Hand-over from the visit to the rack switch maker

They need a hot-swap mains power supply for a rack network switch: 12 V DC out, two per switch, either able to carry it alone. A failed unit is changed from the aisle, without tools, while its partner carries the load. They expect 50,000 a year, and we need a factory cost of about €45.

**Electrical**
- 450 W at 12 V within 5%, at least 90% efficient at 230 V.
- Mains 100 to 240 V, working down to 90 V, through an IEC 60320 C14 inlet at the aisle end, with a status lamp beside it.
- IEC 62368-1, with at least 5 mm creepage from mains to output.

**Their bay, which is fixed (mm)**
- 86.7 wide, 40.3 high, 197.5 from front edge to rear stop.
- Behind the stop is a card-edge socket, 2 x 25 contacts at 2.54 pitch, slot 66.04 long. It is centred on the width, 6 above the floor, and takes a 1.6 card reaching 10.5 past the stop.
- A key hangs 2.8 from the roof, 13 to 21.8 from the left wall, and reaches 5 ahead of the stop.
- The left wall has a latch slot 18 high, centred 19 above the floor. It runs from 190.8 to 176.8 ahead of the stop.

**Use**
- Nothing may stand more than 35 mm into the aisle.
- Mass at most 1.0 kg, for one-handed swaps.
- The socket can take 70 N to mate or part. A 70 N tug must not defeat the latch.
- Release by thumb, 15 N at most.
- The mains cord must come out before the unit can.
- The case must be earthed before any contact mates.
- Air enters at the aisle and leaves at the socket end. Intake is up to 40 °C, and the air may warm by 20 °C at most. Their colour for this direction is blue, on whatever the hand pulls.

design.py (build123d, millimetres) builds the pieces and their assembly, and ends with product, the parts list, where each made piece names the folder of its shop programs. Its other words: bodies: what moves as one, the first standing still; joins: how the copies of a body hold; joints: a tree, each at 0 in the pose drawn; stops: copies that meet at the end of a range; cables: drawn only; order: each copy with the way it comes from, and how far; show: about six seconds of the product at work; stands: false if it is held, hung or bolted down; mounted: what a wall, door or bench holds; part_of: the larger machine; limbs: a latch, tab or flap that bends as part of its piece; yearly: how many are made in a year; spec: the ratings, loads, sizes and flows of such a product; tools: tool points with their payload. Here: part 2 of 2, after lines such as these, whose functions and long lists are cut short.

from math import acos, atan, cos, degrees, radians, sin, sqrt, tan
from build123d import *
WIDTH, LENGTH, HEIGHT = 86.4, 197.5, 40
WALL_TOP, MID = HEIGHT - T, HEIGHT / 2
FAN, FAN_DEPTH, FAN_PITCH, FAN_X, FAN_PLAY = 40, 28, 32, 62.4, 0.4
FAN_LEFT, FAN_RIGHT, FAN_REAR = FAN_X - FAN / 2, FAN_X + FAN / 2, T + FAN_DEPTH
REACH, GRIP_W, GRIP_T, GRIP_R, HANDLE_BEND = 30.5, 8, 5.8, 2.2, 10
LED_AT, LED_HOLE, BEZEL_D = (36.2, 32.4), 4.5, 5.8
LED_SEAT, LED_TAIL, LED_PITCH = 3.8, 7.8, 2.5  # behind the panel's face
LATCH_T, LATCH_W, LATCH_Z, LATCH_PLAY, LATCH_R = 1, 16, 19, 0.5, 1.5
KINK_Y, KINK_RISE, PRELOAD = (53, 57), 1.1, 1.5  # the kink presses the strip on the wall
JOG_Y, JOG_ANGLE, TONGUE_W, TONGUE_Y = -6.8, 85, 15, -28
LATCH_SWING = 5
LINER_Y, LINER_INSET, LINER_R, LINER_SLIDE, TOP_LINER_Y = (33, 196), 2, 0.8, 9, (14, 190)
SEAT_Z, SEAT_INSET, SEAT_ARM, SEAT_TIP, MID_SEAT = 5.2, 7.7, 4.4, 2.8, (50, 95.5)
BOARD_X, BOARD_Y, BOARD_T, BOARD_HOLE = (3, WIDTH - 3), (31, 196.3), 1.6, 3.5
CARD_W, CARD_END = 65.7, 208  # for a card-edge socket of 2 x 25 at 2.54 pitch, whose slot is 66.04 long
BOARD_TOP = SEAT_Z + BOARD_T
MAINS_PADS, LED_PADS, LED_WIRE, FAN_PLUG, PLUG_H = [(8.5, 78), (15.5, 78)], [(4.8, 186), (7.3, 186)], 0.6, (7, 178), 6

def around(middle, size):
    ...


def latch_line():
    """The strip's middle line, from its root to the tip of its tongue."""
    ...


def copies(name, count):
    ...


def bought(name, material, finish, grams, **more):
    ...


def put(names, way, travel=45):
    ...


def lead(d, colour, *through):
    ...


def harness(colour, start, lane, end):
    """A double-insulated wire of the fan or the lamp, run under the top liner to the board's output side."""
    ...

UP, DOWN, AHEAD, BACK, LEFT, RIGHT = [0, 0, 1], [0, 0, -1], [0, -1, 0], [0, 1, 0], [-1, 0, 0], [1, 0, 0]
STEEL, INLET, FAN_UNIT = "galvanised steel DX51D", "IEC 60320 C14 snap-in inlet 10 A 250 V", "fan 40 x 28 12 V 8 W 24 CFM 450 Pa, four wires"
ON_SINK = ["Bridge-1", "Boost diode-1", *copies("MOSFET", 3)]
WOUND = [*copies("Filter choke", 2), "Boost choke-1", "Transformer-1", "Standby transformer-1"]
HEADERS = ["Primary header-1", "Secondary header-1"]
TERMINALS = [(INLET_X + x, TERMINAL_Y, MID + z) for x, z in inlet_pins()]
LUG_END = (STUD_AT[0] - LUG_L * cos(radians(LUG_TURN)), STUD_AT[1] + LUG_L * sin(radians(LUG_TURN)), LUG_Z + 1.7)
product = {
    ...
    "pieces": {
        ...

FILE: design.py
        "Toothed washer": bought("toothed lock washer DIN 6797 J 6.4", "steel", "zinc steel", 0.3),
        "Thermal pad": bought("soft self-adhesive thermal pad 50 x 17 x 4.5, 3 W/mK, V0", "silicone", "grey rubber", 11),
        "Earth lug": bought("crimp ring terminal M4", "copper", "tin", 0.8),
        "Inlet": bought(INLET, "PA6-GF30 V0", "black plastic", 7),
        "Mains pin": bought(INLET, "brass", "nickel", 1.2),

        "Earth pin": bought(INLET, "brass", "nickel", 1.4),
        "LED holder": bought("panel clip for a 3 mm LED", "PA6 V0", "black plastic", 0.1),
        "Status LED": {"bought": "LED 3", "finish": "clear"},
        "Fan": bought(FAN_UNIT, "PBT-GF30 V0", "black plastic", 32),
        "Fan rotor": bought(FAN_UNIT, "PBT-GF30 V0", "black plastic", 16),
        "Sink pin": bought("knurled solder pin 2 x 8", "brass", "tin", 0.2),
        "Primary header": bought("angled pin header, 2 mm pitch, 14 pins in 18 places", "brass", "black plastic", 0.6),
        "Secondary header": bought("angled pin header, 2 mm pitch, 7 pins", "brass", "black plastic", 0.2),
        # Losses are those at 230 V, simplified. The sink is sized for 90 V, where the bridge loses 9 W and the boost switch 8 W:
        # 24 W in all on 190 cm2 at 35 W/m2K raise it 36 C over the air, and the switch's junction stays under 120 C
        "Fuse": bought("sleeved ceramic fuse 5 x 20 with leads, T10A 250 V, breaks 1500 A", "ceramic", "black plastic", 1.3),
        "Bridge": bought("bridge rectifier GBU8K 800 V 8 A, loss 4 W", "epoxy", "black plastic", 4),
        "Boost diode": bought("silicon carbide diode TO-220F 650 V 6 A, loss 2 W", "epoxy", "black plastic", 2),
        "MOSFET": bought("MOSFET TO-220F 600 V 125 milliohm, loss 2.5 W", "epoxy", "black plastic", 2),
        "Filter choke": bought("sleeved common-mode choke 2 x 3 mH 7 A, loss 0.5 W", "copper", "black plastic", 16),
        "Boost choke": bought("powder ring choke 620 uH 7 A, loss 3 W", "copper", "copper", 48),
        "Bulk capacitor": bought("electrolytic capacitor 330 uF 450 V, 25 x 40", "aluminium", "#3a2620 plastic", 31),
        "Transformer": bought("resonant transformer 34 mm, 32:2:2 turns, 150 uH, leakage 25 uH, reinforced insulation, loss 6 W", "ferrite", "#d8b62c plastic", 75),
        "Standby transformer": bought("flyback transformer EE16, 12 V 1 A, bias 17 V, reinforced insulation, loss 0.5 W", "ferrite", "#d8b62c plastic", 8)},
    "bodies": {"case": ["Base-1"], "rotor": ["Fan rotor-1"]},
    "joints": [{"name": "fan", "type": "hinge", "on": "case", "moves": "rotor", "at": [FAN_X, 0, MID], "axis": AHEAD}],
    "limbs": [{"name": "latch", "of": "Latch-1", "box": [[-5, TONGUE_Y - 1, 0], [10, KINK_Y[0], HEIGHT]],
               "at": [*latch_line()[2], LATCH_Z], "axis": UP, "range": [0, LATCH_SWING], "with": ["Paddle-1"]}],
    "stops": [{"joint": "latch", "at": LATCH_SWING, "between": ["latch", "Inlet-1"]}],
    "joins": [
        ["Paddle-1", "Latch-1", "overmould"], ["Inlet-1", "Base-1", "snap"], ["LED holder-1", "Base-1", "snap"],
        ["Status LED-1", "LED holder-1", "glue"], ["Earth stud-1", "Base-1", "weld"],  # by capacitor discharge
        ["Earthing spring-1", "Cover-1", "weld"],  # three laser spots 3 from the foot's end, not all over it: the rest springs
        *[[name, "Latch-1", "stake"] for name in copies("Rivet", 2)],
        *[[name, "Cover-1", "glue"] for name in ("Rating label-1", "Warning label-1", "Top liner-1")],
        *[[name, "Base-1", "glue"] for name in ("Hub label-1", "Status label-1", "Liner-1", "Thermal pad-1")],
        *[[wire, ring, "weld"] for wire in copies("Guard leg", 2) for ring in ("Inner ring-1", "Outer ring-1")],  # resistance welds
        *[[pin, "Heat sink-1", "press"] for pin in copies("Sink pin", 3)],
        *[[name, "Main board-1", "solder"] for name in (*copies("Sink pin", 3), *ON_SINK, *WOUND, *HEADERS, "Bulk capacitor-1", "Fuse-1")],
        *[[name, "Control card-1", "solder"] for name in HEADERS],
        *[[name, "Main board-1", "glue"] for name in ("Bulk capacitor-1", "Boost choke-1", "Transformer-1", "Control card-1")]],  # silicone
    "cables": [  # without the sleeves on the inlet's terminals, the fan's plug and the silicone that holds the wires
        lead(2.2, "brown", (TERMINALS[0], BACK), ((8, 38, 24), BACK), ((8, 68, 22), BACK), ((*MAINS_PADS[0], BOARD_TOP), DOWN)),
        lead(2.2, "blue", (TERMINALS[1], BACK), ((9, 36, 17), BACK), ((11, 67, 17), BACK), ((*MAINS_PADS[1], BOARD_TOP), DOWN)),
        lead(2.2, "#7fb52a", (TERMINALS[2], BACK), ((18, 29, 11), DOWN), (LUG_END, RIGHT)),
        *[harness(colour, (FAN_LEFT + 6.4 + 1.2 * k, FAN_REAR, HEIGHT - 2.6), 2 + k, (FAN_PLUG[0], FAN_PLUG[1] + 3 - 2 * k, BOARD_TOP + PLUG_H))
          for k, colour in enumerate(("blue", "yellow", "red", "black"))],
        *[harness(colour, (around(LED_AT[0], LED_PITCH)[k], LED_TAIL, LED_AT[1]), k, (*LED_PADS[1 - k], BOARD_TOP))
          for k, colour in enumerate(("red", "black"))]],
    "order": [
        put("Base-1", UP), put("Earth stud-1", UP),
        {"put": ["Liner-1"], "path": [[0, LINER_SLIDE, 0], [0, 0, 45]]},  # a strip of tape then fixes it
        put("Thermal pad-1", UP),
        put(["Inlet-1", *copies("Mains pin", 2), "Earth pin-1"], AHEAD),
        {"group": "latch", "steps": [put("Latch-1", UP), put("Paddle-1", AHEAD)]},  # the paddle is moulded on, not pushed on
        {"put": ["@latch"], "path": [[4, 0, 0], [0, -22, 0], [-2, 0, 0], [0, -60, 0]]},
        put(copies("Rivet", 2), LEFT),
        # The power devices lie on a film of heat-sink grease, which is not drawn
        {"group": "sink", "steps": [put("Heat sink-1", UP), put(copies("Sink pin", 3), DOWN), put(ON_SINK, LEFT), put(copies("Sink screw", 5), LEFT)]},
        {"group": "control", "steps": [put("Control card-1", UP), put(HEADERS, RIGHT)]},
        {"group": "board", "steps": [put("Main board-1", UP), put("@sink", UP), put("@control", UP),
                                     put([*WOUND, "Bulk capacitor-1", "Fuse-1"], UP)]},
        put("@board", UP),
        put(copies("Board screw", 5), UP),
        put(["Status label-1", "Hub label-1"], AHEAD),
        put("Toothed washer-1", UP), put("Earth lug-1", UP), put("Earth nut-1", UP),
        put("LED holder-1", AHEAD), {"put": ["Status LED-1"], "path": [[0, 14, 0], [0, 0, 20]]},
        put(["Fan-1", "Fan rotor-1"], UP),
        put(copies("Guard washer", 4), AHEAD),
        {"group": "guard", "steps": [put("Guard leg-1", AHEAD), put(["Inner ring-1", "Outer ring-1"], BACK), put("Guard leg-2", AHEAD)]},
        put("@guard", AHEAD), put("Handle-1", AHEAD), put(copies("Fan screw", 4), AHEAD),
        {"group": "welded cover", "steps": [put("Cover-1", UP), put("Earthing spring-1", DOWN)]},
        {"group": "cover", "steps": [put("@welded cover", UP), put("Top liner-1", DOWN)]},
        put("@cover", UP),
        put("Cover screw-1", UP), put(["Cover screw-2", "Cover screw-3"], LEFT), put(["Cover screw-4", "Cover screw-5"], RIGHT),
        put(["Rating label-1", "Warning label-1"], UP)],
    "show": [{"move": {"latch": LATCH_SWING}, "seconds": 1}, {"move": {"latch": 0}, "seconds": 0.6}, {"light": True, "seconds": 0.6},
             {"move": {"fan": 3600}, "seconds": 4, "steady": True}],
    "spec": {
        # It takes 100 to 240 V; the watts are the output's
        "volts": 230, "watts": 495, "size": [CARD_END + REACH, None, None], "grams": 800,
        "mates": [["Inlet-1", "C14"], ["Base-1", "fan 40 seat"]],
        "swap": {"pull": AHEAD, "grip": "Handle-1", "release": "latch", "tools": False},
        "air": {"in": AHEAD, "watts": 37, "rise": 15, "inlet": 40},
        "loads": [{"on": "Handle-1", "newtons": 80, "way": AHEAD}, {"joint": "latch", "newtons": 50},
                  {"on": "Main board-1", "newtons": 80, "way": AHEAD, "at": [WIDTH / 2, CARD_END, SEAT_Z + BOARD_T / 2]}]}}
